Hello,

We are a three-person start-up working on a leg prosthesis that is steered by the wearer's opposite arm. Before we build at full size, we want users and clinicians to try the idea with their own hands. Please design a table-top demonstrator: a life-size sensing brace for the left arm, kept on its own stand, and a toy doll with a powered right leg over a small treadmill. Shoulder, elbow and wrist steer hip, knee and ankle. We need one set this year.

The brace fits an arm 80 mm across, with 170 mm from shoulder joint to elbow and 214 mm from elbow to wrist. It must follow the shoulder from 40° back to 80° forward, the elbow to 85° and the wrist 25° each way, and be worn up to 1.5 m from the display. People will bend it hard: the elbow's end of travel must take 15 N m.

The doll is a common 320 mm vinyl toy with a hollow trunk; you may cut it. Its leg should reach 15° back and 35° forward at the hip, 65° at the knee, and 10° up and 20° down at the ankle, and keep up with an arm joint turning at 200° a second. The belt should run at 60 mm/s or more, but never drag a finger with more than 5 N. One switch must stop all movement.

We have a 5 V, 3 A adapter with a 5.5 x 2.1 mm plug. The set may draw 10 W at most, even with every motor stalled. It is used indoors and carried by one person: 3.5 kg in all, a display within 400 x 350 mm, and a stand no taller than 800 mm.

Money is tight, so think of a cheap product, without tooling. Our workshop partner prints, machines, cuts sheet, welds and paints, and has suppliers for castings, mouldings, springs, circuit boards and catalogue parts.

Kind regards

The designer's answer:

**What the brief really loads**

Three cases size the set. The first is a person bending the elbow into its end stop with 15 N m. The second is the doll's leg: about 58 g with its centre some 65 mm from the hip, so 0.04 N m when held level. The third is a finger at the belt, limited to 5 N. Everything else is light, and with one set to make, no piece may need a tool of its own.

**Two units, joined by a lead**

One base for everything would be tidy, but the brace has to come off and be worn. I therefore put the doll, treadmill and electronics on an acrylic plate, 350 x 300 x 8, and let the stand stand beside it. A 3 m nine-core lead joins them.

The arm fixes the stand's height. From shoulder pivot to hand tip is 170 + 214 + 90 = 474 mm. The pivot sits at 498 mm, which leaves the straight hand 6 mm above the 18 mm foot. The top of the stud comes to 711 mm.

A solid steel foot of 178 x 18 would be steady, but weighs 3.5 kg, the whole allowance. I take painted MDF with a 110 x 5 steel flange let into its underside. The 8 mm rod is welded into the flange, so its moment reaches the wood over a wide face.

**Reading the arm**

Inertial sensors need no hinges, but they drift and need zeroing for each wearer. A potentiometer on each pivot gives an absolute angle at switch-on. With 300° over 1,024 steps, it reads to 0.3°. The largest swing, 135° at the shoulder, fits well inside it.

The potentiometer must not carry the hinge. A steel sleeve of 10 mm is pressed into the upper link, and a brass bush 9 mm long, pressed into the lower link, runs on it. With 0.04 mm of play, the hinge rocks by about 0.3°. The sensor's printed holder rides on the potentiometer, and its fork, which grips the lower link, only turns it. A wave washer takes out end play; I estimate its drag at 0.11 N m, and 0.03 N m at the wrist, to be tested.

**The elbow's stop**

The two cuffs would meet at 101° and pinch the arm, so the elbow stops at 95°. But opened over an arm 80 mm across, to a radius of 45 mm, they meet at 180 - 2 x arctan(45/40) = 83°. The upper cuff's front edge, 40 mm above the elbow, must be cut back by some 12 mm. The stop is a steel dowel at 14 mm radius, between two lugs of the lower link. At 15 N m it takes 15 / 0.014 = 1,070 N.

The link's neck is the weakest section, 9 x 4 mm, with a modulus of 54 mm³. With the push about 170 mm down the forearm, 14 N m reach it: 260 MPa. That rules out soft sheet; 7075-T6 yields near 500 MPa. The neck's 1 mm corners raise the stress there about 1.8 times, so they must grow, and the life under repeated bends be worked out. The links are laser-cut, and their spigot holes reamed. Turned sleeve nuts, 8 mm across, dowel them to the shells and press on the nylon with about 24 MPa.

**Shells that fit more than one arm**

Closed, fitted shells would need a cast of each arm. I use open cuffs that wrap 240°, 2 mm thick, in sintered nylon. Opening from a mean radius of 34 to about 44 mm strains the wall by 1 x (1/34 - 1/44) = 0.7%, and opening the forearm cuff's narrow end as far by 1.2%; nylon takes both repeatedly. Straps of 20 mm close them, and foam pads cover the sunk nut heads.

**Driving a leg of 147 mm**

Motors in the base, pulling cords, would keep the leg slim, but the knee's cord would tighten whenever the hip swings, unless it crossed exactly on the hip's axis. Servos in the joints avoid that. Hip and knee get 13 g metal-geared servos with 0.06 N m continuous and 0.18 N m stall, against the 0.04 N m needed. The ankle gets a 2 g servo with 0.04 N m stall, shut between the halves of the shank. At a catalogue speed of 500° a second they should follow the arm.

The leg's halves, foot and shoe are sintered nylon, because they are thin sculpted shapes, some with servo pockets inside.

The doll cannot stand on its vinyl leg while its hip servo reacts against it. A 6 mm steel post carries a nylon cradle that holds the servo and, through a saddle bonded in the waist, the doll. At full stall the post bends by 180 x 170 / (205,000 x 64) = 0.0023 rad, about 0.13°. Flats key it in the cradle and in the steel flange it is welded to.

**A belt that gives way**

A belt over a rigid deck could stall the servos at a small height error. I leave the deck out and let the belt be the spring. It is silicone, 38 x 0.5 mm, 447 mm long when free and 463 mm round the rollers. That 3.5% stretch gives about 1.6 N and needs no tensioner. The straight leg stands 1.5 mm deep in it.

The rear roller is the one hard thing near the toes. They touch the belt furthest back with the hip at 20° back, the knee bent 25° and the foot pointing down: 69 x sin 20° + 59 x sin 45° = 65 mm behind the hip. A roller 47 mm behind it would cost the ankle its toes-down travel there. So the roller lies 87 mm behind the hip, with its pulley past the motor's, and its front stays 10 mm clear of the toes.

Coupled directly, the belt's gear motor could pull 0.15 / 0.0115 = 13 N at stall. So it sits in the control box and drives the rear axle 1:1 through a round polyurethane band, meant to slip at 0.05 N m, or 4.3 N at the belt. At 60 rpm the belt runs at about 71 mm/s.

**Making one set**

End blocks, rollers and step are filament-printed in PLA, the control box in PETG, which stands more warmth. Plate and lid are laser-cut acrylic. Axles, sleeves, bushes, dowels and pulleys come from bar. Servos, potentiometers, bearings, belt, band, straps, connectors and the stand's clamp are bought.

**Wiring and stopping**

Each sensor sends three cores through a wrapped loom to a nine-pin plug on the hand. Servo leads end in sockets in the step, so a servo can be changed without opening the box. The rocker switch lies in the supply of every drive. Stalled, the drives draw 0.7 + 0.7 + 0.25 + 0.3 = 1.95 A, and the logic about 0.03 A.

**Assembly and service**

The control box is filled and screwed to the plate from below. The rollers go into the endless belt, the axles slide in by hand, and the blocks are drawn apart to their holes. Post and step follow, then the doll with its leg. The hinges are built on the links before these meet the shells. Later, the band slips off by hand, a sensor comes off once it is unplugged and one set screw is loosened, and one nut frees the brace from its stand.

**Check against the brief**

- Arm: shoulder -45 to 90°, elbow to 95°, wrist 30° each way, by the stops. Met, except on an arm 80 mm across: the elbow's 85° is missed until the cuff is cut back, and the shoulder's 80° forward until the shoulder shell's hem is. There the opened cuff rises to (45 - 49 x cos 80°) / sin 80° = 37 mm above the pivot, but the hem lies at 36 mm, so its front must be cut back by some 4 mm. On the stand, the brace must first be turned clear of the display.
- Fit: 170 and 214 mm between the pivots, met. The cuffs open to an arm 80 mm across by calculation, to be tested. There the elbow and wrist straps, 180 and 170 mm long, have to span about 150 and 160 mm, so both must be longer to fasten.
- Worn at 1.5 m: met, as the lead is 3 m long. It leaves the back of the box, so to a wearer in front some 0.3 m goes past the display, and an arm stretched away needs 1.5 + 0.3 + 0.47 = 2.27 m. A 2 m lead would be 0.27 m short.
- Elbow stop, 15 N m: holds by calculation, to be tested. The neck yields at about 29 N m and nothing cushions the stop, so an adult must not use full strength: that is missed. The neck, the stop dowel and the nuts' nylon seats must be sized for that strength, once it is measured; the sensor's fork grows with the neck.
- Hip -20 to 40°, knee 75°: met in motion; poses more than 7 mm deep in the belt can be held for 5 s only.
- Ankle 15° up, toes down 25°: met everywhere in motion, as the rear roller lies clear of the toes. Deep in the belt, the same 5 s hold.
- Following at 200° a second: to be tested.
- Belt speed 71 mm/s: met at the motor's rated speed. Drag of 4.3 N: to be tested, as it rests on the band's slip.
- One switch: it cuts every drive, but that all movement stops isn't shown. Whether a raised leg then sinks under its own weight is to be tested; if it does, the hip needs a brake.
- Power: 9.9 W with all stalled, by catalogue currents; to be tested. The jack takes the adapter's plug: met.
- Size: the display takes about 359 x 307 mm, because the box overhangs the plate by 9 mm and the lead's plug stands out behind. The adapter's plug and the lead's spare length, which lies loose on the table, are not counted. The stand is 711 mm. Met.
- Mass: the budget was 2.8 kg, but the pieces add up to about 3.16 kg without the adapter. I estimate the lead and the wires at 0.1 kg, and the clamp may weigh 0.2 kg: 3.46 kg. With only 0.04 kg to spare on estimates, that isn't surely met, and it is missed if your adapter is carried along: at an estimated 0.1 kg, it brings the set to 3.56 kg. So the plate must lose at least 0.1 kg, through some 105 cm² of openings. To be weighed.
- Price: not costed.

Three weak spots remain. Left loose, the stand with its brace tips at about 0.9 N m, or 1.8 N at the shoulder. So a light screw clamp comes with the set and holds the foot at the table's edge; opening to 60 mm, it takes a table top of up to 40 mm. Tightened to 300 N, 25 mm inside the rim, it adds at least 7.5 N m, and the stand takes about 17 N at the shoulder. At about 24 N the rod would bend for good, so a hard pull still wants a hand on the stand. The clamp isn't drawn, as the model has no table. Pushed sideways at the hand's tip, a link's neck yields at about 26 N. Both stay open: rod and neck must be sized for the hardest push you expect, which I still have to ask you. And the deepest pose presses the belt in by some 14 mm, which I estimate at 0.08 N m on the hip: under stall, but over the continuous rating of 0.06 N m, so not a pose to hold. The controller allows poses deeper than 7 mm for 5 s in any 15 s, then lifts the foot. A servo's heat grows with the square of its torque, and for the other 10 s the hip carries 0.04 N m at most. That makes (5 x 1.8 + 10 x 0.44) / 15 = 0.9 of the heat at the continuous rating; a test must confirm the time.

The model that follows doesn't have five changes yet, which are needed before release: the stronger elbow, the cut-back cuff, the cut-back hem, the longer straps and the lighter plate.

design.py (build123d, millimetres) builds the pieces and their assembly, and ends with product, the parts list, where each made piece names the folder of its shop programs. Its other words: bodies: what moves as one, the first standing still; joins: how the copies of a body hold; joints: a tree, each at 0 in the pose drawn; flexible: thin and springy; stops: copies that meet at the end of a range; couples: gears, screws, belts and cables; cables: drawn only; order: each copy with the way it comes from, and how far; show: about six seconds of the product at work; bends: pressed aside as the other moves; in_place: wound, tied or threaded where it sits; yearly: how many are made in a year; spec: the ratings, loads, sizes and flows of such a product; drives: what moves each axis; tools: tool points with their payload. Part 1 of 3:

FILE: design.py
"""Demonstrator of an arm-mapped leg prosthesis: a sensing arm brace on its stand, and a doll with a powered leg over a treadmill."""
import math
from functools import cache

from build123d import *


# ---------------------------------------------------------------- display plate and what stands on it
PLATE_L, PLATE_W, PLATE_T = 350, 300, 8
M3_CLEAR, M3_LOOSE, INSERT_D, INSERT_L = 3.4, 3.8, 4, 4
# The screws under the plate are tightened to 0.15 N m: 250 N, or 5 MPa on the acrylic under their large washers.
COUNTERBORE_D, PLATE_WEB, WASHER_D, WASHER_T = 10, 4, 9, 0.8  # the web is measured from the top face, so that no screw's reach depends on the sheet's thickness
BOX_AT, BOX_L, BOX_W, BOX_H = (-184, 40), 137, 100, 24  # front left corner
BOX_WALL, BOX_FLOOR, BOX_INSET, LID_T = 2.4, 2.4, 7, 2
BOX_POSTS = [(x, y) for x in (BOX_INSET, BOX_L - BOX_INSET) for y in (BOX_INSET, BOX_W - BOX_INSET)]
BOX_FEET = [(max(x, 17), y) for x, y in BOX_POSTS]  # its screws from below
VENT_W, VENT_L, VENT_PITCH, VENTS, VENT_INSET = 2.5, 8, 5, 22, 8
LAMP_X, LAMP_Z = 38, 15
JACK_X, SWITCH_X, SOCKET_X, PORT_Z = 29, 55, 99, 13  # in the back wall
LEADS_Y, LEADS_Z, LEADS_D = 32, 12, 12  # passes the XH housings of the servo leads
BOARD_AT, BOARD_L, BOARD_W, BOARD_T, BOARD_Z, BOARD_INSET = (8, 16), 78, 58, 1.6, 6, 4
NANO_AT, USB_W, USB_Z = (24.5, 27), 13, (7.5, 19)  # the controller's programming socket
BOARD_HOLES = [(x, y) for x in (BOARD_INSET, BOARD_L - BOARD_INSET) for y in (BOARD_INSET, BOARD_W - BOARD_INSET)]
TIE_W, TIE_H, TIE_B, TIE_T = 8.6, 10.5, 2.5, 1  # a cable tie as drawn tight
MOTOR_X, MOTOR_Z, MOTOR_L, CLAMP_Y, CLAMP_SPAN = 108, 12, 24, 13, 19
STEP_AT, STEP_L, STEP_W, STEP_H, STEP_WALL, STEP_DECK = (-10, 22), 60, 44, 43, 2.4, 6
STEP_SCREWS = [(12, 12), (46, 30)]
LATTICE_PITCH, LATTICE_HOLE = 8, 4
SERVO_SOCKET, SERVO_PLUG, SERVO_PLUG_IN = (10.5, 4, 17), (8, 2.7, 14), 8  # three-pin servo connector, 2.54 pitch
BACK_PORT_X, BACK_PORT_ZS, END_PORT = 4.5, (13, 28), (6, 12.5)  # its sockets in the step: hip, ankle and knee

TREAD_Y, ROLLER_XS, AXLE_Z = -4, (-96, 100), 32  # the toes touch the belt no further back than -74, clear of the rear roller
BLOCK_L, BLOCK_W, BLOCK_H, BLOCK_FLOOR, CHEEK = 24, 64, 30.5, 8, 10
BLOCK_SCREWS, BLOCK_NUT_Z, BLOCK_NUT_TRAP = [(4, -12), (4, 12)], 4.4, 5.7
ROLLER_D, ROLLER_L, CROWN, BELT_W, BELT_T, SPLICE_X, SPLICE_W, SPLICE_T = 22, 42, 0.2, 38, 0.5, -10, 4, 0.2
# The belt has no deck, and is the leg's spring: soft silicone (2.4 MPa), stretched 3.5% to 1.6 N between fixed rollers.
# A stride presses it in by 2 (0.08 N; 0.002 N m at the ankle, 0.01 at the hip), and the deepest pose by 14 (0.6 N; 0.01 and 0.08 N m).
BELT_FREE = 447
ROLLER_BORE, ROLLER_INSERT = 3.1, 9.5
BEARING_BORE, BEARING_D, BEARING_W, BEARING_SEAT, DRILL_POINT = 3, 10, 4, 10.03, 3  # bearing 623
# The near bearings lie in blind seats, where nothing can back their inner rings. So the axles are ground to 3 e7, and slide in and out by hand.
AXLE_D, AXLE_CHAMFER, DRIVE_AXLE_L, IDLER_AXLE_L = BEARING_BORE - 0.02, 0.4, 65, 55
IDLER_HEAD_D, IDLER_HEAD_L = 3.9, 2.5  # the idler axle stops on its far bearing, and is drawn out by this head
PULLEY_BORE = 3.02
PULLEY_D, PULLEY_RIM, PULLEY_HUB, PULLEY_L, PULLEY_PITCH_D, GROOVE_AT, PULLEY_SCREW_AT, BAND_D = 19, 3.4, 11, 7, 17, 1.7, 5.2, 2
BAND_Y = BOX_AT[1] - 0.5 - PULLEY_L + GROOVE_AT  # the pulleys face opposite ways, so that the band slips off each through a gap of 4
BELT_TOP = AXLE_Z + ROLLER_D / 2 + BELT_T

# ---------------------------------------------------------------- doll and leg: x forward, y to the doll's left
DOLL_AT, DOLL_TURN = (7, 12), -10  # the doll turns toward the visitor; the leg swings along the middle of the belt
THIGH, SHANK, SOLE, STANCE = 69, 59, 19, 1.5  # the straight leg stands so deep in the belt
HIP_X, HIP_Z = -9, BELT_TOP + THIGH + SHANK + SOLE - STANCE
HIP_POSE, KNEE_POSE = 25, 55
HIP_RANGE, KNEE_RANGE, ANKLE_RANGE = (-20, 40), (0, 75), (-25, 15)  # the controller's limits
POST_X, POST_Y, POST_D, POST_L, POST_TIP_D, POST_TIP_L = 5, 58, 6, 211, 3, 3
TAPE_Z, TAPE_W = 140, 12
POST_FOOT_SCREW, POST_PLAY, POST_FLAT, POST_FLAT_FROM = -10, 0.2, 2.2, 168  # flats key it in its flange and in the cradle
POST_FLANGE, POST_FLANGE_T, POST_FIT = ((-14, 22), (-19, 8)), 5, 0.1  # the post is welded into a steel flange under the step
POST_SCREWS = [(-9, -14), (17, -14), (17, 3)]
# micro servo and its horn: heights over the bottom of the case
SERVO_X, SERVO_W, SERVO_H, LUG_Z, LUG_T, LUG_HOLES = (-6, 17), 12, 24, 17, 2, (-8.5, 19.5)
GROMMET_L, GROMMET_W, GROMMET_H, GROMMET_Z = 1.5, 4, 2, 2  # where its lead leaves the case
SPLINE_D, SPLINE_Z, HORN_T, HORN_L, HORN_HOLES = 4.8, 30, 1.5, 15, (7.5, 12.5)
# sub-micro servo of the ankle
MINI_X, MINI_W, MINI_H, MINI_LUG_Z, MINI_LUG_HOLES, MINI_SPLINE_D, MINI_SPLINE_Z, MINI_HORN_HOLE = (-4, 12), 8, 13, 9, (-5.8, 13.8), 3, 16.5, 10.5
MINI_HORN_TURN = 35
PLAY, LEG_WALL = 0.25, 1.5
HIP_FACE, HIP_HORN_Y, KNEE_HORN_Y, THIGH_END = 11, 9, -10, 61
HIP_SERVO_Y = HIP_HORN_Y + SPLINE_Z + HORN_T
KNEE_SERVO_Y = KNEE_HORN_Y + SPLINE_Z + HORN_T
THIGH_SCREWS, THIGH_SCREW_Y, THIGH_NOTCH = (34, 44), -13, (-5, -56.5)
THIGH_BOSS, THIGH_SPIGOT, THIGH_SLOT = 6, 3.8, 0.8  # the upper spigot locates the halves; the lower one only clocks them, in a slot so much longer than wide
KNEE_HOLLOW = [(-5.5, 5), (-15, -23)]  # the shank's slanted face behind the knee
SHIN_RIM = 6.5  # the shin's wall ends square so far under the knee, and not in a feather edge
SHANK_SPLIT, SHANK_SCREWS, SHANK_SCREW_Y = MINI_H / 2 - MINI_LUG_Z, (35, SHANK - MINI_LUG_HOLES[1]), -7.5
FORK, EAR, INSOLE, SHOE_RIM, STUB_D = 8.8, 11.2, 16.5, 7, 3.5
CRADLE_W, CRADLE_Z, DOLL_SCREW, EYE_H, EYE_BOSS = 17, (-12, 23), (-10.5, 31.5, 20), 14, 8.5
DOLL_SCREW_L, TIP_ROOM = 13, 1.5  # the pilot hole runs so far past the screw's tip
DOLL_WALL, DOLL_HOLLOW, GLUE_GAP = 2, (180, 262), 0.1
FILLING_D, FILLING_RISE, FILLING_Y, FILLING_Z = 35, 30, (13, 34), (4, 28)  # a printed saddle, slim enough along this slope to pass the hip opening

# Sculpted bodies, as rows (z, x0, x1, y0, y1, fullness)
THIGH_ROWS = [(-THIGH_END, -12, 13, -12.5, 12.5, 2.3), (-48, -14, 15, -14.5, 14, 2.2), (-32, -16.5, 17, -16.5, 15.5, 2.1), (-15, -17.5, 17.5, -17.5, 17, 2), (17.5, -17.5, 17.5, -17.5, 17.5, 2)]
SHANK_ROWS = [(-67, -6.5, 6.5, -8.4, 8.4, 4.5), (-55, -6.2, 6.2, -8.4, 8.4, 4.5), (-45, -7, 7, -9, 8.6, 3.6), (-34, -10.5, 8.5, -11, 9.5, 2.6), (-20, -14, 10.5, -13, 11, 2.3), (-6, -13, 12, -13.5, 11.5, 2.5), (9, -11, 11, -13, 11, 2.6)]
FOOT_ROWS = [(-INSOLE, -12.5, 22, -EAR, EAR, 3), (-SHOE_RIM, -12.5, 22, -EAR, EAR, 3), (-4, -12, 18, -EAR, EAR, 3), (0, -11, 12, -10.8, 10.8, 3)]
SHOE_ROWS = [(-SOLE, -13, 25, -11, 11, 2.7), (-17, -14.5, 32, -12.8, 12.8, 2.7), (-13, -15, 37, -13.2, 13.2, 2.7), (-9, -14.5, 35.5, -13, 13, 2.8), (-SHOE_RIM, -14.2, 29, -12.7, 12.7, 3)]
TORSO_ROWS = [(173, -17, -3, -5, 5, 2), (177, -24, 3, -11, 11, 2), (184, -31, 7, -20, 20, 2), (194, -35, 9, -29, 29, 2), (204, -34, 7.5, -26.5, 26.5, 2), (214, -32, 4.5, -23, 23, 2), (227, -34, 2.5, -23, 23, 2),
              (240, -40, -2, -25, 25, 2), (252, -45, -6.5, -26, 26, 2), (265, -46, -14, -26, 26, 2), (273, -47, -23, -18, 18, 2), (280, -49, -29, -10.5, 10.5, 2), (298, -52, -31, -10, 10, 2)]
LEG_ROWS = [(48, -20, 29, 20, 36, 2.4), (51, -21, 30, 18.5, 37.5, 2.4), (55, -21, 24, 18.5, 36.5, 2.3), (60, -19, 11, 19, 35, 2.1), (66, -17, 0, 19, 34, 2), (73, -17, -2, 18.5, 33, 2), (86, -22, -2, 15, 34.5, 2),
            (101, -22, -1, 13.5, 34.5, 2), (116, -18, 3, 12.5, 33.5, 2), (148, -22, 6, 7.5, 35, 2), (172, -26, 6, 4.5, 35.5, 2), (203, -27, 6, 3, 35, 2)]
HEAD_ROWS = [(287, -36, -19, -7, 7, 2), (290, -47, -13, -15, 15, 2), (295, -54, -9.5, -22, 22, 2.2), (303, -65, -9, -27, 27, 2.3), (314, -73, -11, -29, 29, 2.2), (359, -76, -14, -29.5, 29.5, 2)]
HAIRLINE = [(0, 339), (-19, 336), (-26, 327), (-34, 317), (-46, 315), (-52, 302), (-62, 297), (-95, 297), (-95, 380), (0, 380)]
PLAITS = [(-42, 337), (-36, 343)]  # two short ones cross the braid at the right temple
TAIL_ROWS = [(294, -116, -97, -9, 9, 2.5), (305, -117, -95, -10, 10, 2.3), (328, -107, -87, -9, 9, 2), (347, -96, -80, -6, 6, 2), (362, -83, -70, -5, 5, 2)]
ARM_ROWS = [(-97, -9, 8, -2.5, 2.5, 2.4), (-88, -9, 9, -4, 4, 2.3), (-80, -6.5, 7, -4.5, 4.5, 2), (-73, -5.5, 5.5, -5, 5, 2), (-55, -6.5, 6.5, -6.5, 6.5, 2), (-40, -7.5, 7.5, -7, 7, 2), (-22, -8.5, 8.5, -8.5, 8.5, 2), (11, -11, 11, -10.5, 10.5, 2)]
FINGERS = [((3, -79), (13, -95)), ((4, -88), (5, -107)), ((0, -88), (-1, -109)), ((-3, -86), (-7, -106)), ((-4, -83), (-12, -101))]
RIGHT_ARM = ((-30, -23, 257), (-37, -47, 185))  # shoulder and wrist
LEFT_ARM = ((-32, 22, 263), (27, 46, 233))
RIGHT_BOW, LEFT_BOW = 7, 1.5  # how far the elbows stand back
EYES, EYE_R = [(-16.8, y, 317) for y in (-11, 11)], 4.5
PELVIS_PROUD, PELVIS_TOP, PELVIS_DIP = 0.8, 210, 30  # the pelvis stands proud of the waist, and its edge dips toward the front
PATCH_X, PATCH = -2.5, [(-2, 182), (5, 183), (16, 196), (17, 203), (4, 200), (-2, 191)]
PATCH_T, PATCH_STUD_D, PATCH_STUDS = 1.3, 2, [(2.5, 188), (7, 195)]
STRIP_T, STRIP_JOINTS = 1.5, [(13, 6), (9.5, -33), (7.5, -72)]

# ---------------------------------------------------------------- brace and stand: x backward, y toward the wearer's body
STAND_AT, BRACE_TURN, DISC_D, DISC_T = (141, 250), 50, 178, 18
SEAT_PLATE_D, SEAT_PLATE_T, SEAT_PLATE_Z, WOOD_SINK, PILOT_D, PILOT_TOP = 110, 5, 0.5, 6.4, 2, 15  # steel flange round the rod's lower end
RECESS, BEAD_ROOM_D, BEAD_ROOM_TOP, ROD_FIT, ROD_WAY = SEAT_PLATE_Z + SEAT_PLATE_T, 20, 11, 8.1, 8.5
FLANGE_SCREWS = [(x, y) for x in (-30, 30) for y in (-30, 30)]
ROD_D, ROD_Z, ROD_TOP, STUD_D, STUD_L, STUD_HEAD, CROWN_Z = 8, SEAT_PLATE_Z, 673, 4, 35, 2.8, 693
STUD_TOP = ROD_TOP + STUD_HEAD + STUD_L
ROD_SOCKET, SOCKET_D, HANGER_HUB, HANGER_W, HANGER_Y = 45, 8.1, 16, 52, (-48, 12)
LOCK_Z, LOCK_BOSS, LOCK_L, LOCK_INSERT = ROD_TOP - ROD_SOCKET + 9, 13, 12, (5, 6)  # thumb screw that locks the swivel
SHOULDER_Y, SHOULDER_Z, UPPER_ARM, FOREARM = -78, 498, 170, 214
ELBOW_POSE, WRIST_POSE = 17, 23
SHOULDER_RANGE, ELBOW_RANGE, WRIST_RANGE = (-45, 90), (-10, 95), (-30, 30)  # the two cuffs meet at 101, and would pinch the arm
SWIVEL_RANGE, PIN_D, PIN_HOLE, SWIVEL_PIN_Z, SWIVEL_PIN_IN = (-60, 10), 2, 1.98, ROD_TOP - 18, 3  # keeps the link lead from winding up
LINK_W, LINK_T, NECK_W, NECK_ROOT, SCREW_PITCH, LINK_END, M4_CLEAR = 18, 4, 9, 12, 14, 7, 4.5
# The elbow's stop is rated for a firm bend of the wearer's arm. This puts 1070 N on the stop dowel (51 MPa on its spigot's seat), 810 N on a link nut (24 MPa on the nylon),
# and 260 MPa in the link's neck, which is the first to yield, at 29 N m.
ARM_MOMENT = 15
SPIGOT_HOLE, SPIGOT_D, SPIGOT_L = 6, 5.97, 3.5  # stop dowels and link nuts stand in reamed holes of the links
UP_REACH, DOWN_REACH, WRIST_REACH, HAND_REACH = 50, 42, 24, 31  # pivot to first screw
PIVOT_D, THRUST_D, THRUST_T, SPRING_H, SHIM_T = 10, 16, 1, 1.3, 0.5
BUSH_D, BUSH_L, BUSH_BORE, PRESS = 13, 9, 10.03, 0.04  # flanged bush in each lower link; its bore closes to 10 when it is pressed in
STOP_R, STOP_D, STOP_L, STOP_PLAY, LUG_R, LUG_ANGLE = 14, 9, 6, 0.25, 17, 50  # two lugs meet a shouldered dowel
STACK = LINK_T + THRUST_T  # each hinge steps outward by this
SPRING_Z = LINK_T + BUSH_L + THRUST_T
SLEEVE_L, SLEEVE_BORE, FLANGE_D, FLANGE_T, CLIP_Z, CLIP_D, CLIP_T, SLEEVE_SCREW_Z = 21.5, 6.1, 13, 1, SPRING_Z + SPRING_H + SHIM_T, 9, 1.1, 19.3
POT_Z, POT_H, POT_BUSH, POT_SHAFT, POT_FLAT = 27.5, 10, 5, 15, 8
JAW_Y, JAW_T, JAW_L, BARB, FLOAT = (-20.5, -14.2), 1.2, 10, 0.6, 0.2  # the sensor holder's fork
SENSOR_W, SENSOR_TOP, SENSOR_L, WRIST_BOARD_L = 20, 10, 43, 34
SENSOR_HOLES, PLUG_Y, PLUG_H = [(-7.6, -4.5), (7.6, -4.5)], 6.5, 9.8
POT_PINS_Y, POT_PITCH, POT_LUG_X, POT_LEG = -7.5, 2.5, 4.8, 3.5  # three pins and two frame lugs of the Alpha RD901F
SHELL_T, CUFF_T, WRAP = 3, 2, 120  # the cuffs spring open over an arm 80 across
SEAT_H, NUT_SEAT = 6, 4.2  # from a link to the inside of its shell, and to the sunk heads of its nuts
NUT_HOLE, NUT_D, NUT_FLATS, NUT_HEAD = 8, 7.95, 10, 1.5  # sleeve nuts
SLOT_L, SLOT_W, SLOT_ANGLE, STRAP_W, STRAP_T = 23, 3, 104, 20, 1.2
# cuffs: top and bottom under the upper pivot, radius at each, strap slots
UPPER_CUFF = (27, 130, 35, 35, (51, 97))
FOREARM_CUFF = (34, 198, 33, 30, (56, 175))
SHOULDER_ROWS = [(531, -54, 54, -76.5, 65, 2.3), (560, -55, 55, -76.5, 70, 2.3), (587, -55, 55, -75, 76, 2.2), (613, -54, 54, -68, 82, 2.1), (638, -51, 51, -54, 85, 2), (660, -44, 44, -37, 80, 2),
                 (678, -34, 34, -19, 67, 2), (689, -22, 22, -5, 52, 2), (694, -11, 11, 8, 37, 2), (695.5, -3, 3, 18, 26, 2)]
SHOULDER_HEM, HEM_SLOPE = 534, 10  # the lower edge rises toward the back
SHOULDER_TRIM = [(-90, SHOULDER_HEM), (-17, SHOULDER_HEM), (-17, 595), (18, 610), (64, 645), (44, 705), (-90, 705)]
SKIRT_SLOT, LOBE_SLOT, LOBE_LEAN = (-25, 562), (30, 638), 5
HAND_R, HAND_OUTLINE = 48, [(25, -23), (37, -36), (37, -78), (24, -90)]
HAND_RIM_R = 1.2  # the rim is rounded where the strap draws it onto the hand
HAND_SLOTS, HAND_HOLE = [((27, -35), -45), ((27.5, -77), 55)], (-18, -47)
DSUB_X, DSUB_Y, DSUB_DOWN = 2, -10, 83  # the DE-9 plug stands back from the hand's tip by the depth of the lead's socket
DSUB_SPAN, JACK_POST_H, LEAD_END_H = 25, 6.2, 9  # DE-9 to DIN 41652, with M3 screw locks
MATED = JACK_POST_H + 2  # from the back of one flange to the back of the other

# ---------------------------------------------------------------- frames
OUT, IN = Rot(90, 0, 0), Rot(-90, 0, 0)  # a piece's z toward -y, toward +y
DOWN = Rot(180, 0, 0)
BOX = Pos(*BOX_AT, PLATE_T)
STEP = Pos(*STEP_AT, PLATE_T)
BLOCKS = [Pos(ROLLER_XS[0], TREAD_Y, PLATE_T) * Rot(0, 0, 180), Pos(ROLLER_XS[1], TREAD_Y, PLATE_T)]
AXLES = [Pos(x, TREAD_Y, AXLE_Z) * IN for x in ROLLER_XS]
MOTOR = BOX * Pos(MOTOR_X, BOX_WALL, MOTOR_Z) * OUT
PULLEYS = [Pos(ROLLER_XS[0], BAND_Y + GROOVE_AT, AXLE_Z) * OUT * Rot(0, 0, 90), Pos(MOTOR.position.X, BAND_Y - GROOVE_AT, MOTOR.position.Z) * IN * Rot(0, 0, -90)]
PORTS = [*(Pos(BACK_PORT_X, STEP_W, z) * IN * Rot(0, 0, 90) for z in BACK_PORT_ZS), Pos(STEP_L, *END_PORT) * Rot(0, 90, 0)]
POST = Pos(POST_X, POST_Y, PLATE_T)
DOLL = Pos(*DOLL_AT, PLATE_T + STEP_H - LEG_ROWS[0][0]) * Rot(0, 0, DOLL_TURN)
PELVIS = Pos(HIP_X, TREAD_Y, HIP_Z)
HIP = PELVIS * Rot(0, -HIP_POSE, 0)
KNEE_PIN = HIP * Pos(0, 0, -THIGH)
KNEE = KNEE_PIN * Rot(0, KNEE_POSE, 0)
ANKLE = KNEE * Pos(0, 0, -SHANK)
FLAT_BACK = Rot(0, 0, -90)  # the post's flats face +y
CASE_UP, ARM_DOWN = OUT * Rot(0, 0, 90), OUT * Rot(0, 0, -90)
HIP_SERVO = PELVIS * Pos(0, HIP_SERVO_Y, 0) * CASE_UP
KNEE_SERVO = KNEE_PIN * Pos(0, KNEE_SERVO_Y, 0) * CASE_UP
ANKLE_SERVO = ANKLE * Pos(0, MINI_H / 2, 0) * CASE_UP
HORNS = [HIP * Pos(0, HIP_SERVO_Y, 0) * ARM_DOWN, KNEE * Pos(0, KNEE_SERVO_Y, 0) * ARM_DOWN]
MINI_HORN_SEAT = Pos(0, MINI_H / 2, 0) * OUT * Rot(0, 0, -MINI_HORN_TURN)
STAND = Pos(*STAND_AT, 0)
BRACE = STAND * Rot(0, 0, BRACE_TURN)
SHOULDER = BRACE * Pos(0, SHOULDER_Y, SHOULDER_Z)
UPPER = SHOULDER * Pos(0, -STACK, 0)
ELBOW = UPPER * Pos(0, 0, -UPPER_ARM)
FORE = ELBOW * Pos(0, -STACK, 0) * Rot(0, ELBOW_POSE, 0)
WRIST = FORE * Pos(0, 0, -FOREARM)
HAND = WRIST * Pos(0, -STACK, 0) * Rot(0, WRIST_POSE, 0)
UPPER_SHELL, FORE_SHELL, HAND_SHELL = (f * Pos(0, SEAT_H - wall, 0) for f, wall in ((UPPER, CUFF_T), (FORE, CUFF_T), (HAND, SHELL_T)))
UPPER_LINKS = [f * OUT for f in (SHOULDER, ELBOW, WRIST)]
LOWER_LINKS = [f * OUT for f in (UPPER, FORE, HAND)]
HINGES = [f * Pos(0, 0, -STACK) for f in LOWER_LINKS]
LINK_SCREWS = [f * Pos(0, way * (reach + k * SCREW_PITCH), 0) for upper, lower, up, down in zip(UPPER_LINKS, LOWER_LINKS, (UP_REACH, UP_REACH, WRIST_REACH), (DOWN_REACH, DOWN_REACH, HAND_REACH))
               for f, way, reach in ((upper, 1, up), (lower, -1, down)) for k in (0, 1)]
DSUB_SEAT, SOCKET_SEAT = Pos(DSUB_X, DSUB_Y, -DSUB_DOWN) * DOWN, Pos(SOCKET_X, BOX_W, PORT_Z) * IN
DSUB, SOCKET = HAND_SHELL * DSUB_SEAT, BOX * SOCKET_SEAT
# where a cable tie passes under its bridge: z toward the cable, y along it
TIES = [Pos(BOX_L - 15, LEADS_Y, 4.2) * Rot(0, 0, 90), Pos(DSUB_X + 3, DSUB_Y + 4, 18 - DSUB_DOWN) * OUT]
CUT, KEEP = Mode.SUBTRACT, Mode.INTERSECT
BASE = (Align.CENTER, Align.CENTER, Align.MIN)


# ---------------------------------------------------------------- features
def block(xs, ys, zs, mode=Mode.ADD):
    """A block between two values on each axis."""
    with Locations((sum(xs) / 2, sum(ys) / 2, sum(zs) / 2)):
        return Box(*(abs(b - a) for a, b in (xs, ys, zs)), mode=mode)


def boss(d, start, end, mode=Mode.ADD):
    """A round boss from one point to another."""
    way = Vector(end) - Vector(start)
    with Locations(Plane(start, z_dir=way)):
        return Cylinder(d / 2, way.length, align=BASE, mode=mode)


def bore(d, start, end, lead_in=0.0):
    """A hole from its mouth to its floor."""
    boss(d, start, end, CUT)
    if lead_in:
        with Locations(Plane(start, z_dir=Vector(end) - Vector(start))):
            Cone(d / 2 + lead_in, d / 2, lead_in, align=BASE, mode=CUT)


def outline(points, plane=Plane.XY, r=0.0, corners=None):
    """A closed sketch through points, with all or some corners rounded."""
    with BuildSketch() as sketch:
        with BuildLine():
            Polyline(*points, close=True)
        make_face()
        for k, radius in (corners or {k: r for k in range(len(points)) if r}).items():
            fillet(sketch.vertices().sort_by_distance((*points[k], 0))[0], radius)
    face = sketch.face()
    return plane * (face if face.normal_at().Z > 0 else -face)


def side(y):
    """The plane of x and z at y; it faces -y."""
    return Plane.XZ.offset(-y)


def polar(r, angle):
    return (r * math.cos(math.radians(angle)), r * math.sin(math.radians(angle)))


def section(z, x0, x1, y0, y1, n):
    """A level outline. n: 2 an ellipse, 3 full, 5 nearly square."""
    points = []
    for k in range(20):
        c, s = polar(1, 153 + 18 * k)
        r = (abs(c) ** n + abs(s) ** n) ** (-1 / n) / 2
        points.append(Vector((x0 + x1) / 2 + r * c * (x1 - x0), (y0 + y1) / 2 + r * s * (y1 - y0), z))
    return Wire([Edge.make_spline(points, periodic=True, parameters=list(range(21)))])


def even(rows, count):
    """Rows at even steps, on curves that pass through the given ones and never overshoot them."""
    steps = [math.hypot(b[0] - a[0], max(abs(v - u) for u, v in zip(a[1:5], b[1:5]))) for a, b in zip(rows, rows[1:])]
    rates = [[(v - u) / h for u, v in zip(a, b)] for a, b, h in zip(rows, rows[1:], steps)]
    slopes = [rates[0], *([2 * p * q / (p + q) if p * q > 0 else 0 for p, q in zip(a, b)] for a, b in zip(rates, rates[1:])), rates[-1]]
    for i in range(count):
        s, k = i * sum(steps) / (count - 1), 0
        while k < len(steps) - 1 and s > steps[k]:
            s, k = s - steps[k], k + 1
        t, h = s / steps[k], steps[k]
        yield [(1 + 2 * t) * (1 - t) ** 2 * a + t * (1 - t) ** 2 * h * p + t * t * (3 - 2 * t) * b + t * t * (t - 1) * h * q for a, b, p, q in zip(rows[k], rows[k + 1], slopes[k], slopes[k + 1])]


def body(rows, wall=0.0, dome=0.0, count=20):
    """A smooth solid through rows, closed at the top by a dome of that depth. With wall: the room inside it."""
    if dome:
        z, x0, x1, y0, y1, n = rows[-1]
        x, y = (x0 + x1) / 2, (y0 + y1) / 2
        rows = rows[:-1] + [(z - dome * (1 - math.sqrt(1 - f * f)), x + (x0 - x) * f, x + (x1 - x) * f, y + (y0 - y) * f, y + (y1 - y) * f, n) for f in (1, 0.97, 0.9, 0.8, 0.65, 0.5, 0.35, 0.2, 0.1)]
    rows = list(even(rows, count))
    laid = []
    for k, row in enumerate(rows):
        a, b = rows[max(k - 1, 0)], rows[min(k + 1, count - 1)]
        leans = [math.atan2((b[i] - a[i]) * (1 if i % 2 else -1), b[0] - a[0]) for i in range(1, 5)]
        lean = sum(leans) / 4
        laid.append((row[0] - wall * math.sin(lean), *(row[i] + wall * (1 - math.sin(t) * math.sin(lean)) / math.cos(t) * (1 if i % 2 else -1) for i, t in enumerate(leans, 1)), row[5]))
    return Solid.make_loft([section(*row) for row in laid])


def ellipsoid(centre, sizes, turn=(0, 0, 0)):
    return Location(centre, turn) * Solid.make_sphere(1).transform_geometry(Matrix([[sizes[0], 0, 0, 0], [0, sizes[1], 0, 0], [0, 0, sizes[2], 0], [0, 0, 0, 1]]))


def tie_bridge(frame, deep):
    """A bridge for a cable tie, on a wall that lies so deep under it."""
    with Locations(frame * Pos(0, 0, -deep)):
        Box(4, TIE_B + 5.5, deep + 1.8, align=BASE)
    with Locations(frame * Pos(0, 0, -1.7)):
        Box(4, TIE_B + 0.9, 1.7, align=BASE, mode=CUT)


def dsub_lugs(frame, deep):
    """Two lugs behind the flange of a DE-9, on a wall that lies so deep beside it. Each traps the nut of a screw lock."""
    for way in (-1, 1):
        seat = frame * Pos(way * DSUB_SPAN / 2, 0, 0)
        with Locations(seat * Pos(way * 1.15, (deep - math.copysign(5, deep)) / 2, -3)):
            Box(7.7, abs(deep) + 5, 6)
        bore(3.2, seat.position, (seat * Pos(0, 0, -6)).position)
        with BuildSketch(Plane(seat * Pos(0, 0, -3))) as pocket:
            RegularPolygon(2.9, 6, major_radius=False, rotation=30)
        extrude(pocket.sketch, amount=-3, mode=CUT)


def post_way(frame, length, play=POST_PLAY):
    """A hole for the post, with its flat toward -x."""
    with BuildSketch(Plane(frame)) as way:
        Circle(POST_D / 2 + play)
        with Locations((-POST_FLAT - play, 0)):
            Rectangle(POST_D, POST_D, align=(Align.MAX, Align.CENTER), mode=CUT)
    extrude(way.sketch, amount=length, mode=CUT)


# ---------------------------------------------------------------- display plate, control box, step
def plate_holes():
    """Where box, step, end blocks and the post's flange are screwed from below."""
    places = [BOX * Pos(*p) for p in BOX_FEET] + [STEP * Pos(*p) for p in STEP_SCREWS] + [b * Pos(*p) for b in BLOCKS for p in BLOCK_SCREWS] + [POST * Pos(*p) for p in POST_SCREWS]
    return [(p.position.X, p.position.Y) for p in places]


def make_display_plate():
    with BuildPart() as plate:
        with BuildSketch():
            RectangleRounded(PLATE_L, PLATE_W, 1)
        extrude(amount=PLATE_T)
        for x, y in plate_holes():
            bore(M3_LOOSE, (x, y, 0), (x, y, PLATE_T))
            bore(COUNTERBORE_D, (x, y, 0), (x, y, PLATE_T - PLATE_WEB))
    return plate.part


def dsub_outline(w, h, plane=Plane.XY):
    """The D of a D-subminiature connector."""
    lean = h * math.tan(math.radians(10))
    return outline([(-w / 2, h / 2), (-w / 2 + lean, -h / 2), (w / 2 - lean, -h / 2), (w / 2, h / 2)], plane, 2.4)


def make_control_box():
    with BuildPart() as box:
        block((0, BOX_L), (0, BOX_W), (0, BOX_H))
        fillet(box.edges().filter_by(Axis.Z), 1.5)
        block((BOX_WALL, BOX_L - BOX_WALL), (BOX_WALL, BOX_W - BOX_WALL), (BOX_FLOOR, BOX_H), CUT)
        for x, y in BOX_POSTS:  # for the lid's inserts
            block((x - 5, x + 5), (y - 5, y + 5), (0, BOX_H))
            bore(INSERT_D, (x, y, BOX_H), (x, y, BOX_H - 7))
        for x, y in BOX_FEET:
            block((x - 5, x + 5), (y - 5, y + 5), (0, 8))
            bore(INSERT_D, (x, y, 0), (x, y, 6))
        tie_bridge(TIES[0], 2)  # holds the servo leads
        for x, y in BOARD_HOLES:
            x, y = x + BOARD_AT[0], y + BOARD_AT[1]
            boss(6, (x, y, 0), (x, y, BOARD_Z))
            bore(1.9, (x, y, BOARD_Z), (x, y, 0.6))
        # saddle for the N20 gear motor
        block((MOTOR_X - 13, MOTOR_X + 13), (BOX_WALL, CLAMP_Y + 9), (0, MOTOR_Z + 4.6))
        block((MOTOR_X - 6.2, MOTOR_X + 6.2), (BOX_WALL, CLAMP_Y + 9), (MOTOR_Z - 5, BOX_H), CUT)
        for x in (MOTOR_X - CLAMP_SPAN / 2, MOTOR_X + CLAMP_SPAN / 2):
            bore(1.9, (x, CLAMP_Y, MOTOR_Z + 4.6), (x, CLAMP_Y, MOTOR_Z - 3))
        bore(4.5, (MOTOR_X, 0, MOTOR_Z), (MOTOR_X, BOX_WALL, MOTOR_Z))
        bore(3.1, (LAMP_X, 0, LAMP_Z), (LAMP_X, BOX_WALL, LAMP_Z))
        bore(LEADS_D, (BOX_L, LEADS_Y, LEADS_Z), (BOX_L - BOX_WALL, LEADS_Y, LEADS_Z), 0.5)
        block((0, BOX_WALL), (BOARD_AT[1] + NANO_AT[1] - USB_W / 2, BOARD_AT[1] + NANO_AT[1] + USB_W / 2), USB_Z, CUT)
        # back wall: 5.5 x 2.1 jack, rocker switch, DE-9 socket
        back = (BOX_W - BOX_WALL, BOX_W)
        bore(8.3, (JACK_X, back[0], PORT_Z), (JACK_X, back[1], PORT_Z))
        block((SWITCH_X - 9.6, SWITCH_X + 9.6), back, (PORT_Z - 6.45, PORT_Z + 6.45), CUT)
        block((SOCKET_X - 9.8, SOCKET_X + 9.8), back, (PORT_Z - 5.7, PORT_Z + 5.7), CUT)
        dsub_lugs(SOCKET_SEAT, PORT_Z)
    return box.part


def vents():
    return [(BOX_L / 2 + (k - (VENTS - 1) / 2) * VENT_PITCH, y) for y in (VENT_INSET, BOX_W - VENT_INSET) for k in range(VENTS)]


def make_lid():
    with BuildPart() as lid:
        with BuildSketch():
            with Locations((BOX_L / 2, BOX_W / 2)):
                RectangleRounded(BOX_L, BOX_W, 1.5)
            with Locations(*vents()):
                SlotOverall(VENT_L, VENT_W, rotation=90, mode=CUT)
            with Locations(*BOX_POSTS):
                Circle(M3_LOOSE / 2, mode=CUT)
        extrude(amount=LID_T)
    return lid.part


def make_motor_clamp():
    with BuildPart() as clamp:
        with BuildSketch():
            RectangleRounded(CLAMP_SPAN + 7, 12, 2)
            with GridLocations(CLAMP_SPAN, 0, 2, 1):
                Circle(1.3, mode=CUT)
        extrude(amount=3)
        back = BOX_WALL + MOTOR_L + PLAY - CLAMP_Y  # a hook behind the motor, between its terminals
        block((-2.5, 2.5), (0, back + 3), (0, 3))
        block((-2.5, 2.5), (back, back + 3), (-3, 0))
    return clamp.part


def make_controller_board():
    with BuildPart() as board:
        with BuildSketch():
            Rectangle(BOARD_L, BOARD_W, align=(Align.MIN, Align.MIN))
            with Locations(*BOARD_HOLES):
                Circle(1.35, mode=CUT)
        extrude(amount=BOARD_T)
    return board.part


POST_IN_STEP = (POST_X - STEP_AT[0], POST_Y - STEP_AT[1])


def make_step():
    with BuildPart() as step:
        block((0, STEP_L), (0, STEP_W), (0, STEP_H))
        chamfer(step.edges().filter_by(Axis.X), 0.6)
        block((0, STEP_L - STEP_WALL), (STEP_WALL, STEP_W - STEP_WALL), (STEP_DECK, STEP_H - STEP_DECK), CUT)  # open toward the control box
        with BuildSketch(Plane.YZ.offset(STEP_L)):
            spots = [p.position + Vector(STEP_W / 2, STEP_H / 2) for count in ((5, 3), (4, 2)) for p in GridLocations(LATTICE_PITCH, LATTICE_PITCH, *count).local_locations]
            with Locations(*[p for p in spots if abs(p.X - END_PORT[0]) > 6 or abs(p.Y - END_PORT[1]) > 10]):
                Rectangle(LATTICE_HOLE, LATTICE_HOLE, rotation=45)
        extrude(amount=-STEP_WALL, mode=CUT)
        with Locations(*PORTS):  # windows for the servo sockets
            Box(SERVO_SOCKET[0] + 0.2, SERVO_SOCKET[1] + 0.2, 2 * STEP_WALL, mode=CUT)
        for x, y in STEP_SCREWS:
            bore(INSERT_D, (x, y, 0), (x, y, STEP_DECK))
        x, y = POST_IN_STEP
        block((0, x + POST_FLANGE[0][1] + 0.5), (y + POST_FLANGE[1][0] - 0.5, STEP_W), (0, STEP_DECK), CUT)  # bay for the post's flange
        bore(POST_D + 1, (x, y, STEP_H - STEP_DECK), (x, y, STEP_H), 0.5)
        bore(1.9, (x + POST_FOOT_SCREW, y, STEP_H), (x + POST_FOOT_SCREW, y, STEP_H - STEP_DECK))
    return step.part


def make_post():
    with BuildPart() as post:
        Cylinder(POST_D / 2, POST_L - POST_TIP_L, align=BASE)
        boss(POST_TIP_D, (0, 0, 0), (0, 0, POST_L))
        chamfer(post.edges().filter_by(GeomType.CIRCLE).filter_by(lambda e: e.radius > POST_TIP_D / 2 + 1 or e.arc_center.Z > POST_L - 1), 0.4)
        for zs in ((0, POST_FLANGE_T), (POST_FLAT_FROM, POST_L)):
            block((-POST_D, -POST_FLAT), (-POST_D, POST_D), zs, CUT)
    return post.part


def post_flange_blank():
    with BuildPart() as blank:
        block(*POST_FLANGE, (0, POST_FLANGE_T))
        fillet(blank.edges().filter_by(Axis.Z), 2)
        post_way(FLAT_BACK, POST_FLANGE_T, POST_FIT)
    return blank.part


def make_post_flange():
    """Spreads the post's load over the acrylic. Its three screws keep the post from turning and rocking."""
    with BuildPart() as flange:
        add(post_flange_blank())
        for x, y in POST_SCREWS:
            bore(3, (x, y, 0), (x, y, POST_FLANGE_T))  # M3
    return flange.part


def make_post_foot():
    with BuildPart() as foot:
        extrude(outline([(0, 0), (21, 0), (21, 6), (9, 21), (4, 21), (4, 10), (0, 10)], side(2.5)), amount=5)
        boss(POST_D + 4, (0, 0, 0), (0, 0, 10))
        with BuildSketch():
            SlotCenterPoint((POST_FOOT_SCREW / 2, 0), (POST_FOOT_SCREW, 0), 7)
        extrude(amount=2.5)
        bore(POST_D + 2 * POST_PLAY, (0, 0, 0), (0, 0, 10), 0.4)
        bore(2.6, (POST_FOOT_SCREW, 0, 0), (POST_FOOT_SCREW, 0, 2.5))
    return foot.part


# ---------------------------------------------------------------- treadmill
def end_block(way):
    """way: the side on which the axle goes in."""
    gap, z = BLOCK_W / 2 - CHEEK, AXLE_Z - PLATE_T
    with BuildPart() as end:
        Box(BLOCK_L, BLOCK_W, BLOCK_H, align=BASE)
        chamfer(end.edges().filter_by(Axis.Z) + end.edges().group_by(Axis.Z)[-1], 0.8)
        block((-BLOCK_L / 2, BLOCK_L / 2), (-gap, gap), (BLOCK_FLOOR, BLOCK_H), CUT)
        floor = (0, -way * (gap + BEARING_W), z)  # seats for two bearings 623, reamed in line
        bore(BEARING_SEAT, (0, way * BLOCK_W / 2, z), (0, 0, z), 0.3)
        bore(BEARING_SEAT, (0, -way * gap, z), floor, 0.3)
        with Locations(Plane(floor, z_dir=(0, -way, 0))):
            Cone(BEARING_D / 2 - 0.1, 0, DRILL_POINT, align=BASE, mode=CUT)
        for x, y in BLOCK_SCREWS:
            bore(M3_CLEAR, (x, y, 0), (x, y, BLOCK_FLOOR), 0.3)
        with BuildSketch(Plane.XY.offset(BLOCK_NUT_Z)):  # the nuts are trapped, and the screws end below the floor
            with Locations(*BLOCK_SCREWS):
                RegularPolygon(BLOCK_NUT_TRAP / 2, 6, major_radius=False)
        extrude(amount=BLOCK_FLOOR - BLOCK_NUT_Z, mode=CUT)
    return end.part


def make_rear_block():
    return end_block(-1)


def make_front_block():
    return end_block(1)


ROLLER_HUB = BLOCK_W / 2 - CHEEK - 0.4


def make_roller():
    r, half = ROLLER_D / 2, ROLLER_L / 2
    with BuildPart() as roller:
        with BuildSketch(Plane.XZ):
            with BuildLine():
                ThreePointArc((r - CROWN, -half), (r, 0), (r - CROWN, half))
                for s in (-1, 1):
                    Polyline((r - CROWN, s * half), (8, s * half), (8, s * (half - 2.5)), (3.5, s * (half - 2.5)), (2.5, s * ROLLER_HUB), (ROLLER_BORE / 2, s * ROLLER_HUB), (ROLLER_BORE / 2, 0))
            make_face()
        revolve(axis=Axis.Z)
        bore(M3_CLEAR, (0, -r, 0), (0, 0, 0))  # set screw and its insert
        bore(INSERT_D, (0, -r, 0), (0, INSERT_L - ROLLER_INSERT, 0))
    return roller.part


def make_drive_axle():
    with BuildPart() as axle:
        Cylinder(AXLE_D / 2, DRIVE_AXLE_L, align=BASE)
        chamfer(axle.edges().filter_by(GeomType.CIRCLE), AXLE_CHAMFER)
    return axle.part


def make_idler_axle():
    with BuildPart() as axle:
        Cylinder(AXLE_D / 2, IDLER_AXLE_L, align=BASE)
        boss(IDLER_HEAD_D, (0, 0, IDLER_AXLE_L - IDLER_HEAD_L), (0, 0, IDLER_AXLE_L))
        rims = axle.edges().filter_by(GeomType.CIRCLE).sort_by(Axis.Z)
        chamfer([rims[0], rims[-1]], AXLE_CHAMFER)
    return axle.part


def make_pulley():
    with BuildPart() as pulley:
        Cylinder(PULLEY_D / 2, PULLEY_RIM, align=BASE)
        Cylinder(PULLEY_HUB / 2, PULLEY_L, align=BASE)
        rims = pulley.edges().filter_by(GeomType.CIRCLE).sort_by(Axis.Z)
        chamfer([rims[0], rims[-1]], 0.3)
        with BuildSketch(Plane.XZ):
            with Locations((PULLEY_PITCH_D / 2, GROOVE_AT)):
                Circle(BAND_D / 2)
                Rectangle(BAND_D, BAND_D, align=(Align.MIN, Align.CENTER))
        revolve(axis=Axis.Z, mode=CUT)
        bore(PULLEY_BORE, (0, 0, 0), (0, 0, PULLEY_L))
        bore(2, (PULLEY_HUB / 2, 0, PULLEY_SCREW_AT), (0, 0, PULLEY_SCREW_AT))  # M2
    return pulley.part


def make_belt():
    with BuildPart() as belt:
        with BuildSketch(Plane.XZ):
            SlotCenterToCenter(ROLLER_XS[1] - ROLLER_XS[0], ROLLER_D + 2 * BELT_T)
            SlotCenterToCenter(ROLLER_XS[1] - ROLLER_XS[0], ROLLER_D, mode=CUT)
            with Locations((SPLICE_X, -ROLLER_D / 2)):  # its bonded joint
                Rectangle(SPLICE_W, 2 * SPLICE_T)
        extrude(amount=BELT_W / 2, both=True)
    return belt.part


def make_band():
    reach = PULLEYS[1].position - PULLEYS[0].position
    with BuildPart() as band:
        with BuildSketch(Plane.XZ, mode=Mode.PRIVATE) as run:
            SlotCenterPoint((reach.X / 2, reach.Z / 2), (0, 0), PULLEY_PITCH_D)
        path = run.sketch.wire()
        with BuildSketch(Plane(path @ 0, z_dir=path % 0)):
            Circle(0.97 * BAND_D / 2)  # stretched by a twentieth
        sweep(path=path)
    return band.part


# ---------------------------------------------------------------- prosthesis: z up the limb, the outer side toward -y
@cache
def thigh_body(wall=0.0):
    return body(THIGH_ROWS, wall, dome=17.5)


@cache
def shank_body(wall=0.0):
    return body(SHANK_ROWS, wall)


def within(solid, xs, ys, zs):
    """The part of a solid between two values on each axis."""
    return solid & Solid.make_box(xs[1] - xs[0], ys[1] - ys[0], zs[1] - zs[0], Plane((xs[0], ys[0], zs[0])))


def horn_outline(length, hub, tip, plane):
    """A one-armed servo horn, its arm along x."""
    with BuildSketch() as arm:
        Circle(hub / 2)
        with Locations((length - tip / 2, 0)):
            Circle(tip / 2)
        make_hull()
    return plane * arm.sketch


def horn_seat(y, depth):
    """The recess that keys a horn, with its screw holes; its floor lies at y."""
    extrude(horn_outline(HORN_L + 0.2, 7.4, 4.4, Plane((0, y, 0), x_dir=(0, 0, -1), z_dir=(0, 1, 0))), amount=depth, mode=CUT)
    bore(2.3, (0, y, 0), (0, y - 4, 0))
    for s in HORN_HOLES:
        bore(1.1, (0, y, -s), (0, y - 4, -s))


ALL = (-40, 40)


def make_thigh_inner():
    seat = KNEE_SERVO_Y - LUG_Z
    with BuildPart() as half:
        add(within(thigh_body(), ALL, (0, 40), (-70, 20)))
        add(within(thigh_body(LEG_WALL), ALL, (-1, HIP_HORN_Y - 3), (-26, 20)), mode=CUT)  # leaves the wall that carries the hip horn
        add(within(thigh_body(LEG_WALL), ALL, (-1, 40), (-THIGH_SCREWS[1] + 1, -26)), mode=CUT)
        add(within(thigh_body(LEG_WALL), ALL, (-1, seat), (-THIGH_END + LEG_WALL, -THIGH_SCREWS[1] + 1)), mode=CUT)
        bore(49, (0, HIP_FACE, 0), (0, 20, 0))  # clears the pelvis
        horn_seat(HIP_HORN_Y, 4)
        bore(4.6, (0, HIP_HORN_Y - 2.5, 0), (0, 0, 0))
        for s in THIGH_SCREWS:
            add(thigh_body(0.4) & Solid.make_cylinder(THIGH_BOSS / 2, 20, Plane((0, 0, -s), z_dir=(0, 1, 0))))
            boss(THIGH_SPIGOT, (0, -1.2, -s), (0, 0, -s))
            bore(1.7, (0, -1.2, -s), (0, 7.5, -s))
        # frame for the knee servo
        extrude(outline([(-9.5, -THIGH_END + 2), (-9.5, -THIGH - 6.5), (-3, -THIGH - 11.3), (3, -THIGH - 11.3), (3, -THIGH_END + 2)], side(seat + 4.5), corners={1: 4, 2: 3, 3: 2}), amount=4.5)
        # open to the front: the servo slides in on its lugs, and its lead passes nothing
        across = (-SERVO_W / 2 - PLAY, 20)
        block(across, (-1, 20), (-THIGH + SERVO_X[0] - PLAY, -THIGH + SERVO_X[1] + PLAY), CUT)
        block(across, (seat - LUG_T - 2 * PLAY, seat), (-THIGH, -THIGH + LUG_HOLES[1] + 2 + PLAY), CUT)
        for s in LUG_HOLES:
            bore(1.5, (0, seat, -THIGH + s), (0, seat + 5, -THIGH + s))
    return half.part

def make_thigh_outer():
    with BuildPart() as half:
        add(within(thigh_body(), ALL, (-40, 0), (-70, 20)))
        add(within(thigh_body(LEG_WALL), ALL, (-40, 1), (-THIGH_END + LEG_WALL, 20)), mode=CUT)
        upper, lower = THIGH_SCREWS
        for s, d in ((upper, THIGH_BOSS), (lower, THIGH_BOSS + THIGH_SLOT)):
            add(thigh_body(0.4) & Solid.make_cylinder(d / 2, 20, Plane((0, 0, -s), z_dir=(0, -1, 0))))
            bore(4.5, (0, THIGH_SCREW_Y, -s), (0, -20, -s))
        for d, depth in ((THIGH_SPIGOT + 0.3, 1.5), (2.4, -THIGH_SCREW_Y)):  # for the spigots, and for the screws
            with BuildSketch(side(0)):
                with Locations((0, -upper)):
                    Circle(d / 2)
                with Locations((0, -lower)):
                    SlotCenterToCenter(THIGH_SLOT, d, rotation=90)
            extrude(amount=depth, mode=CUT)
        block((-SERVO_W / 2 - 0.5, SERVO_W / 2 + 0.5), (KNEE_SERVO_Y - SERVO_H - 3, 1), (-THIGH, -THIGH + SERVO_X[1] + 0.5), CUT)  # notch for the knee servo
        block((-40, THIGH_NOTCH[0]), ALL, (-THIGH, THIGH_NOTCH[1]), CUT)  # notch behind the knee
    return half.part


@cache
def shank_shell():
    """The shank before it is split."""
    (x0, z0), (x1, z1) = KNEE_HOLLOW
    back_wall = Plane((x0, 0, z0), z_dir=(z0 - z1, 0, x1 - x0)).offset(LEG_WALL)  # the wall keeps its thickness behind the slanted face
    with BuildPart() as shank:
        add(shank_body())
        with BuildSketch(side(20)):
            add(outline([*KNEE_HOLLOW, (-15, -SHANK + 6), (-6.9, -SHANK), (6.9, -SHANK), (14, -SHANK + 6), (14, -7), (5.5, 5)]))
            Circle(7.5)
            with Locations((0, -SHANK)):
                Circle(7.2)
        extrude(amount=40, mode=KEEP)
        add(within(shank_body(LEG_WALL), ALL, (KNEE_HORN_Y + HORN_T, 40), (-40, 8)).split(back_wall, Keep.TOP), mode=CUT)
        bore(25.4, (0, KNEE_HORN_Y + HORN_T, 0), (0, 20, 0))  # clears the knee servo and its frame
        block((0, 20), (KNEE_HORN_Y + HORN_T, 20), (-SHIN_RIM, 0), CUT)
        horn_seat(KNEE_HORN_Y, 2)
        bore(4.4, (0, KNEE_HORN_Y - 2.5, 0), (0, -20, 0))
        boss(5, (0, SHANK_SCREW_Y - 1.5, -SHANK_SCREWS[0]), (0, 8.6, -SHANK_SCREWS[0]))
        # pocket for the ankle servo
        across = (-MINI_W / 2 - PLAY, MINI_W / 2 + PLAY)
        block(across, (-MINI_H / 2 - PLAY, MINI_H / 2 + PLAY), (-SHANK + MINI_X[0] - PLAY, -SHANK + MINI_X[1] + PLAY), CUT)
        block(across, (SHANK_SPLIT - 1, SHANK_SPLIT), (-SHANK - 9, -SHANK + MINI_LUG_HOLES[1] + 2), CUT)
        bore(7.4, (0, 0, -SHANK), (0, -10, -SHANK))
        boss(STUB_D, (0, MINI_H / 2 + 1, -SHANK), (0, EAR - 0.4, -SHANK))  # carries the foot's inner ear
        block((-4.2, -2), (SHANK_SPLIT, 5.6), (-SHANK + MINI_X[1], -39), CUT)  # its lead is laid in from the split
        block((-15, -7), (SHANK_SPLIT, 3.2), (-29.2, -26.8), CUT)
        for s in SHANK_SCREWS:
            bore(1.25, (0, SHANK_SPLIT, -s), (0, 3.4, -s))
            bore(1.9, (0, SHANK_SPLIT, -s), (0, SHANK_SCREW_Y, -s))
            bore(3.3, (0, SHANK_SCREW_Y, -s), (0, -15, -s))
    return shank.part


def make_shank_outer():
    with BuildPart() as half:
        add(shank_shell())
        split(bisect_by=side(SHANK_SPLIT), keep=Keep.TOP)
    return half.part


def make_shank_inner():
    with BuildPart() as half:
        add(shank_shell())
        split(bisect_by=side(SHANK_SPLIT), keep=Keep.BOTTOM)
    return half.part


def make_foot():
    horn = Plane(MINI_HORN_SEAT * Pos(0, 0, MINI_SPLINE_Z))
    with BuildPart() as foot:
        add(body(FOOT_ROWS, count=16))
        for y in (EAR - 0.2, -FORK):
            with BuildSketch(side(y)):
                Circle(5)
                add(outline([(-5, 0), (-7, -6), (9, -6), (5, 0)]))
            extrude(amount=EAR - 0.2 - FORK)
        bore(2 * FORK, (0, -FORK, 0), (0, FORK, 0))  # room for the end of the shank
        bore(5.3, (0, -FORK, 0), (0, -EAR, 0))
        block((-1.8, 1.8), (-EAR - 1, -FORK), (0, 6), CUT)  # the spline comes in from above
        extrude(horn_outline(12.4, 5.4, 3.4, horn), amount=3, mode=CUT)
        bore(1.1, horn.from_local_coords((MINI_HORN_HOLE, 0, 0)), horn.from_local_coords((MINI_HORN_HOLE, 0, -4)))
        with BuildSketch(side(EAR + 1)):  # the shank's stub comes in likewise
            SlotCenterPoint((0, 3), (0, 0), STUB_D + 0.7)
        extrude(amount=EAR + 1 - FORK, mode=CUT)
        _, x0, x1, y0, y1, n = FOOT_ROWS[0]  # hollow under the shoe
        extrude(Face(section(-INSOLE, x0 + 2, x1 - 2, y0 + 2, y1 - 2, n)), amount=INSOLE - FORK - LEG_WALL, dir=(0, 0, 1), mode=CUT)
    return foot.part


def make_shoe():
    with BuildPart() as shoe:
        add(body(SHOE_ROWS, count=12))
        _, x0, x1, y0, y1, n = FOOT_ROWS[0]
        extrude(Face(section(-INSOLE, x0 - PLAY, x1 + PLAY, y0 - PLAY, y1 + PLAY, n)), amount=SOLE, dir=(0, 0, 1), mode=CUT)
        with BuildSketch(side(20)):  # the low sides of a ballet shoe
            with BuildLine():
                ThreePointArc((-12, -SHOE_RIM + 0.2), (5, -SHOE_RIM - 3.5), (22, -SHOE_RIM + 0.2))
                Line((22, -SHOE_RIM + 0.2), (-12, -SHOE_RIM + 0.2))
            make_face()
        extrude(amount=40, mode=CUT)
        with BuildSketch(Plane.XY.offset(-SHOE_RIM - 2)):  # bow
            add(outline([(26, 1), (23.5, 6.5), (29, 6.5), (27.5, 1), (27.5, -1), (29, -6.5), (23.5, -6.5), (26, -1)], corners={1: 1, 2: 1, 5: 1, 6: 1}))
        extrude(amount=3.6)
    return shoe.part


CRADLE_SEAT = HIP_SERVO_Y - LUG_Z
EYE_X, EYE_Y = POST_X - HIP_X, POST_Y - TREAD_Y


def make_hip_cradle():
    low, high = CRADLE_Z
    with BuildPart() as cradle:
        extrude(outline([(CRADLE_SEAT, low), (EYE_Y - 10, low), (EYE_Y - 10, EYE_H / 2), (EYE_Y - 16, EYE_H / 2), (HIP_SERVO_Y + 2, high - 4), (CRADLE_SEAT + 9, high), (CRADLE_SEAT, high)], Plane.YZ), amount=CRADLE_W / 2, both=True)
        chamfer(cradle.faces().sort_by(Axis.Y)[0].edges(), 0.4)
        with BuildSketch(Plane.XY.offset(-EYE_H / 2)):
            add(outline([(-CRADLE_W / 2, EYE_Y - 10), (CRADLE_W / 2, EYE_Y - 10), (CRADLE_W / 2, EYE_Y - 7), (EYE_X + 5.5, EYE_Y - 7), (EYE_X + 5.5, EYE_Y + EYE_BOSS), (EYE_X - 5.5, EYE_Y + EYE_BOSS), (-CRADLE_W / 2, EYE_Y - 6)],
                        corners={3: 5, 4: 1, 5: 1}))
        extrude(amount=EYE_H)
        # open to the front: the servo slides in sideways, and its lead with it
        block((-SERVO_W / 2 - PLAY, CRADLE_W), (CRADLE_SEAT, HIP_SERVO_Y + 0.5), (SERVO_X[0] - PLAY, SERVO_X[1] + PLAY), CUT)
        block((-2.5, CRADLE_W), (HIP_SERVO_Y - 5, EYE_Y - 10), (low + 1.5, SERVO_X[0] - 1), CUT)
        block((-2.5, CRADLE_W), (HIP_SERVO_Y - 5, HIP_SERVO_Y + 0.5), (low + 1.5, 0), CUT)
        for z in LUG_HOLES:
            bore(1.5, (0, CRADLE_SEAT, z), (0, CRADLE_SEAT + 5, z))
        bore(1.7, (-CRADLE_W / 2, *DOLL_SCREW[1:]), (DOLL_SCREW[0] + DOLL_SCREW_L + TIP_ROOM, *DOLL_SCREW[1:]))
        bore(POST_D + 2 * POST_PLAY + 0.4, (EYE_X, EYE_Y, -EYE_H / 2), (EYE_X, EYE_Y, 1 - EYE_H / 2), 0.3)
        post_way(Pos(EYE_X, EYE_Y, -EYE_H / 2) * FLAT_BACK, EYE_H)
        bore(M3_CLEAR, (EYE_X, EYE_Y + EYE_BOSS, 0), (EYE_X, EYE_Y, 0))
        bore(INSERT_D, (EYE_X, EYE_Y + EYE_BOSS, 0), (EYE_X, EYE_Y + EYE_BOSS - INSERT_L - 0.5, 0))
    return cradle.part


# ---------------------------------------------------------------- doll: a bought toy, its right leg taken off and its pelvis opened by hand
def arm_frame(shoulder, wrist):
    up = (Vector(shoulder) - Vector(wrist)).normalized()
    return Location(Plane(shoulder, x_dir=Vector(0, 1, 0).cross(up), z_dir=up))


@cache
def doll_arm(bow):
    back = lambda z: bow * math.sin(-z * math.pi / 75) if -75 < z < 0 else 0
    with BuildPart() as arm:
        add(body([(z, x0 - back(z), x1 - back(z), *rest) for z, x0, x1, *rest in ARM_ROWS], dome=11))
        for (x0, z0), (x1, z1) in FINGERS:
            length = math.hypot(x1 - x0, z1 - z0)
            with Locations(Plane((x0, 0, z0), z_dir=(x1 - x0, 0, z1 - z0))):
                finger = Cylinder(2, length, align=BASE, mode=Mode.PRIVATE)
            add(finger.solid().fillet(1.7, finger.edges().filter_by(GeomType.CIRCLE)))
    return arm.part


def hair_zone():
    return Solid.extrude(outline(HAIRLINE, side(50), corners={1: 8, 2: 15, 3: 8, 4: 5, 5: 8}), (0, -100, 0))


@cache
def torso(wall=0.0):
    return body(TORSO_ROWS, wall, count=28)


GROIN = Plane((0, 2, 175), z_dir=(0, -1, 1.2))


def trunk_room(wall=DOLL_WALL):
    return within(torso(wall), (-60, 20), ALL, DOLL_HOLLOW).split(GROIN.offset(wall), Keep.TOP)
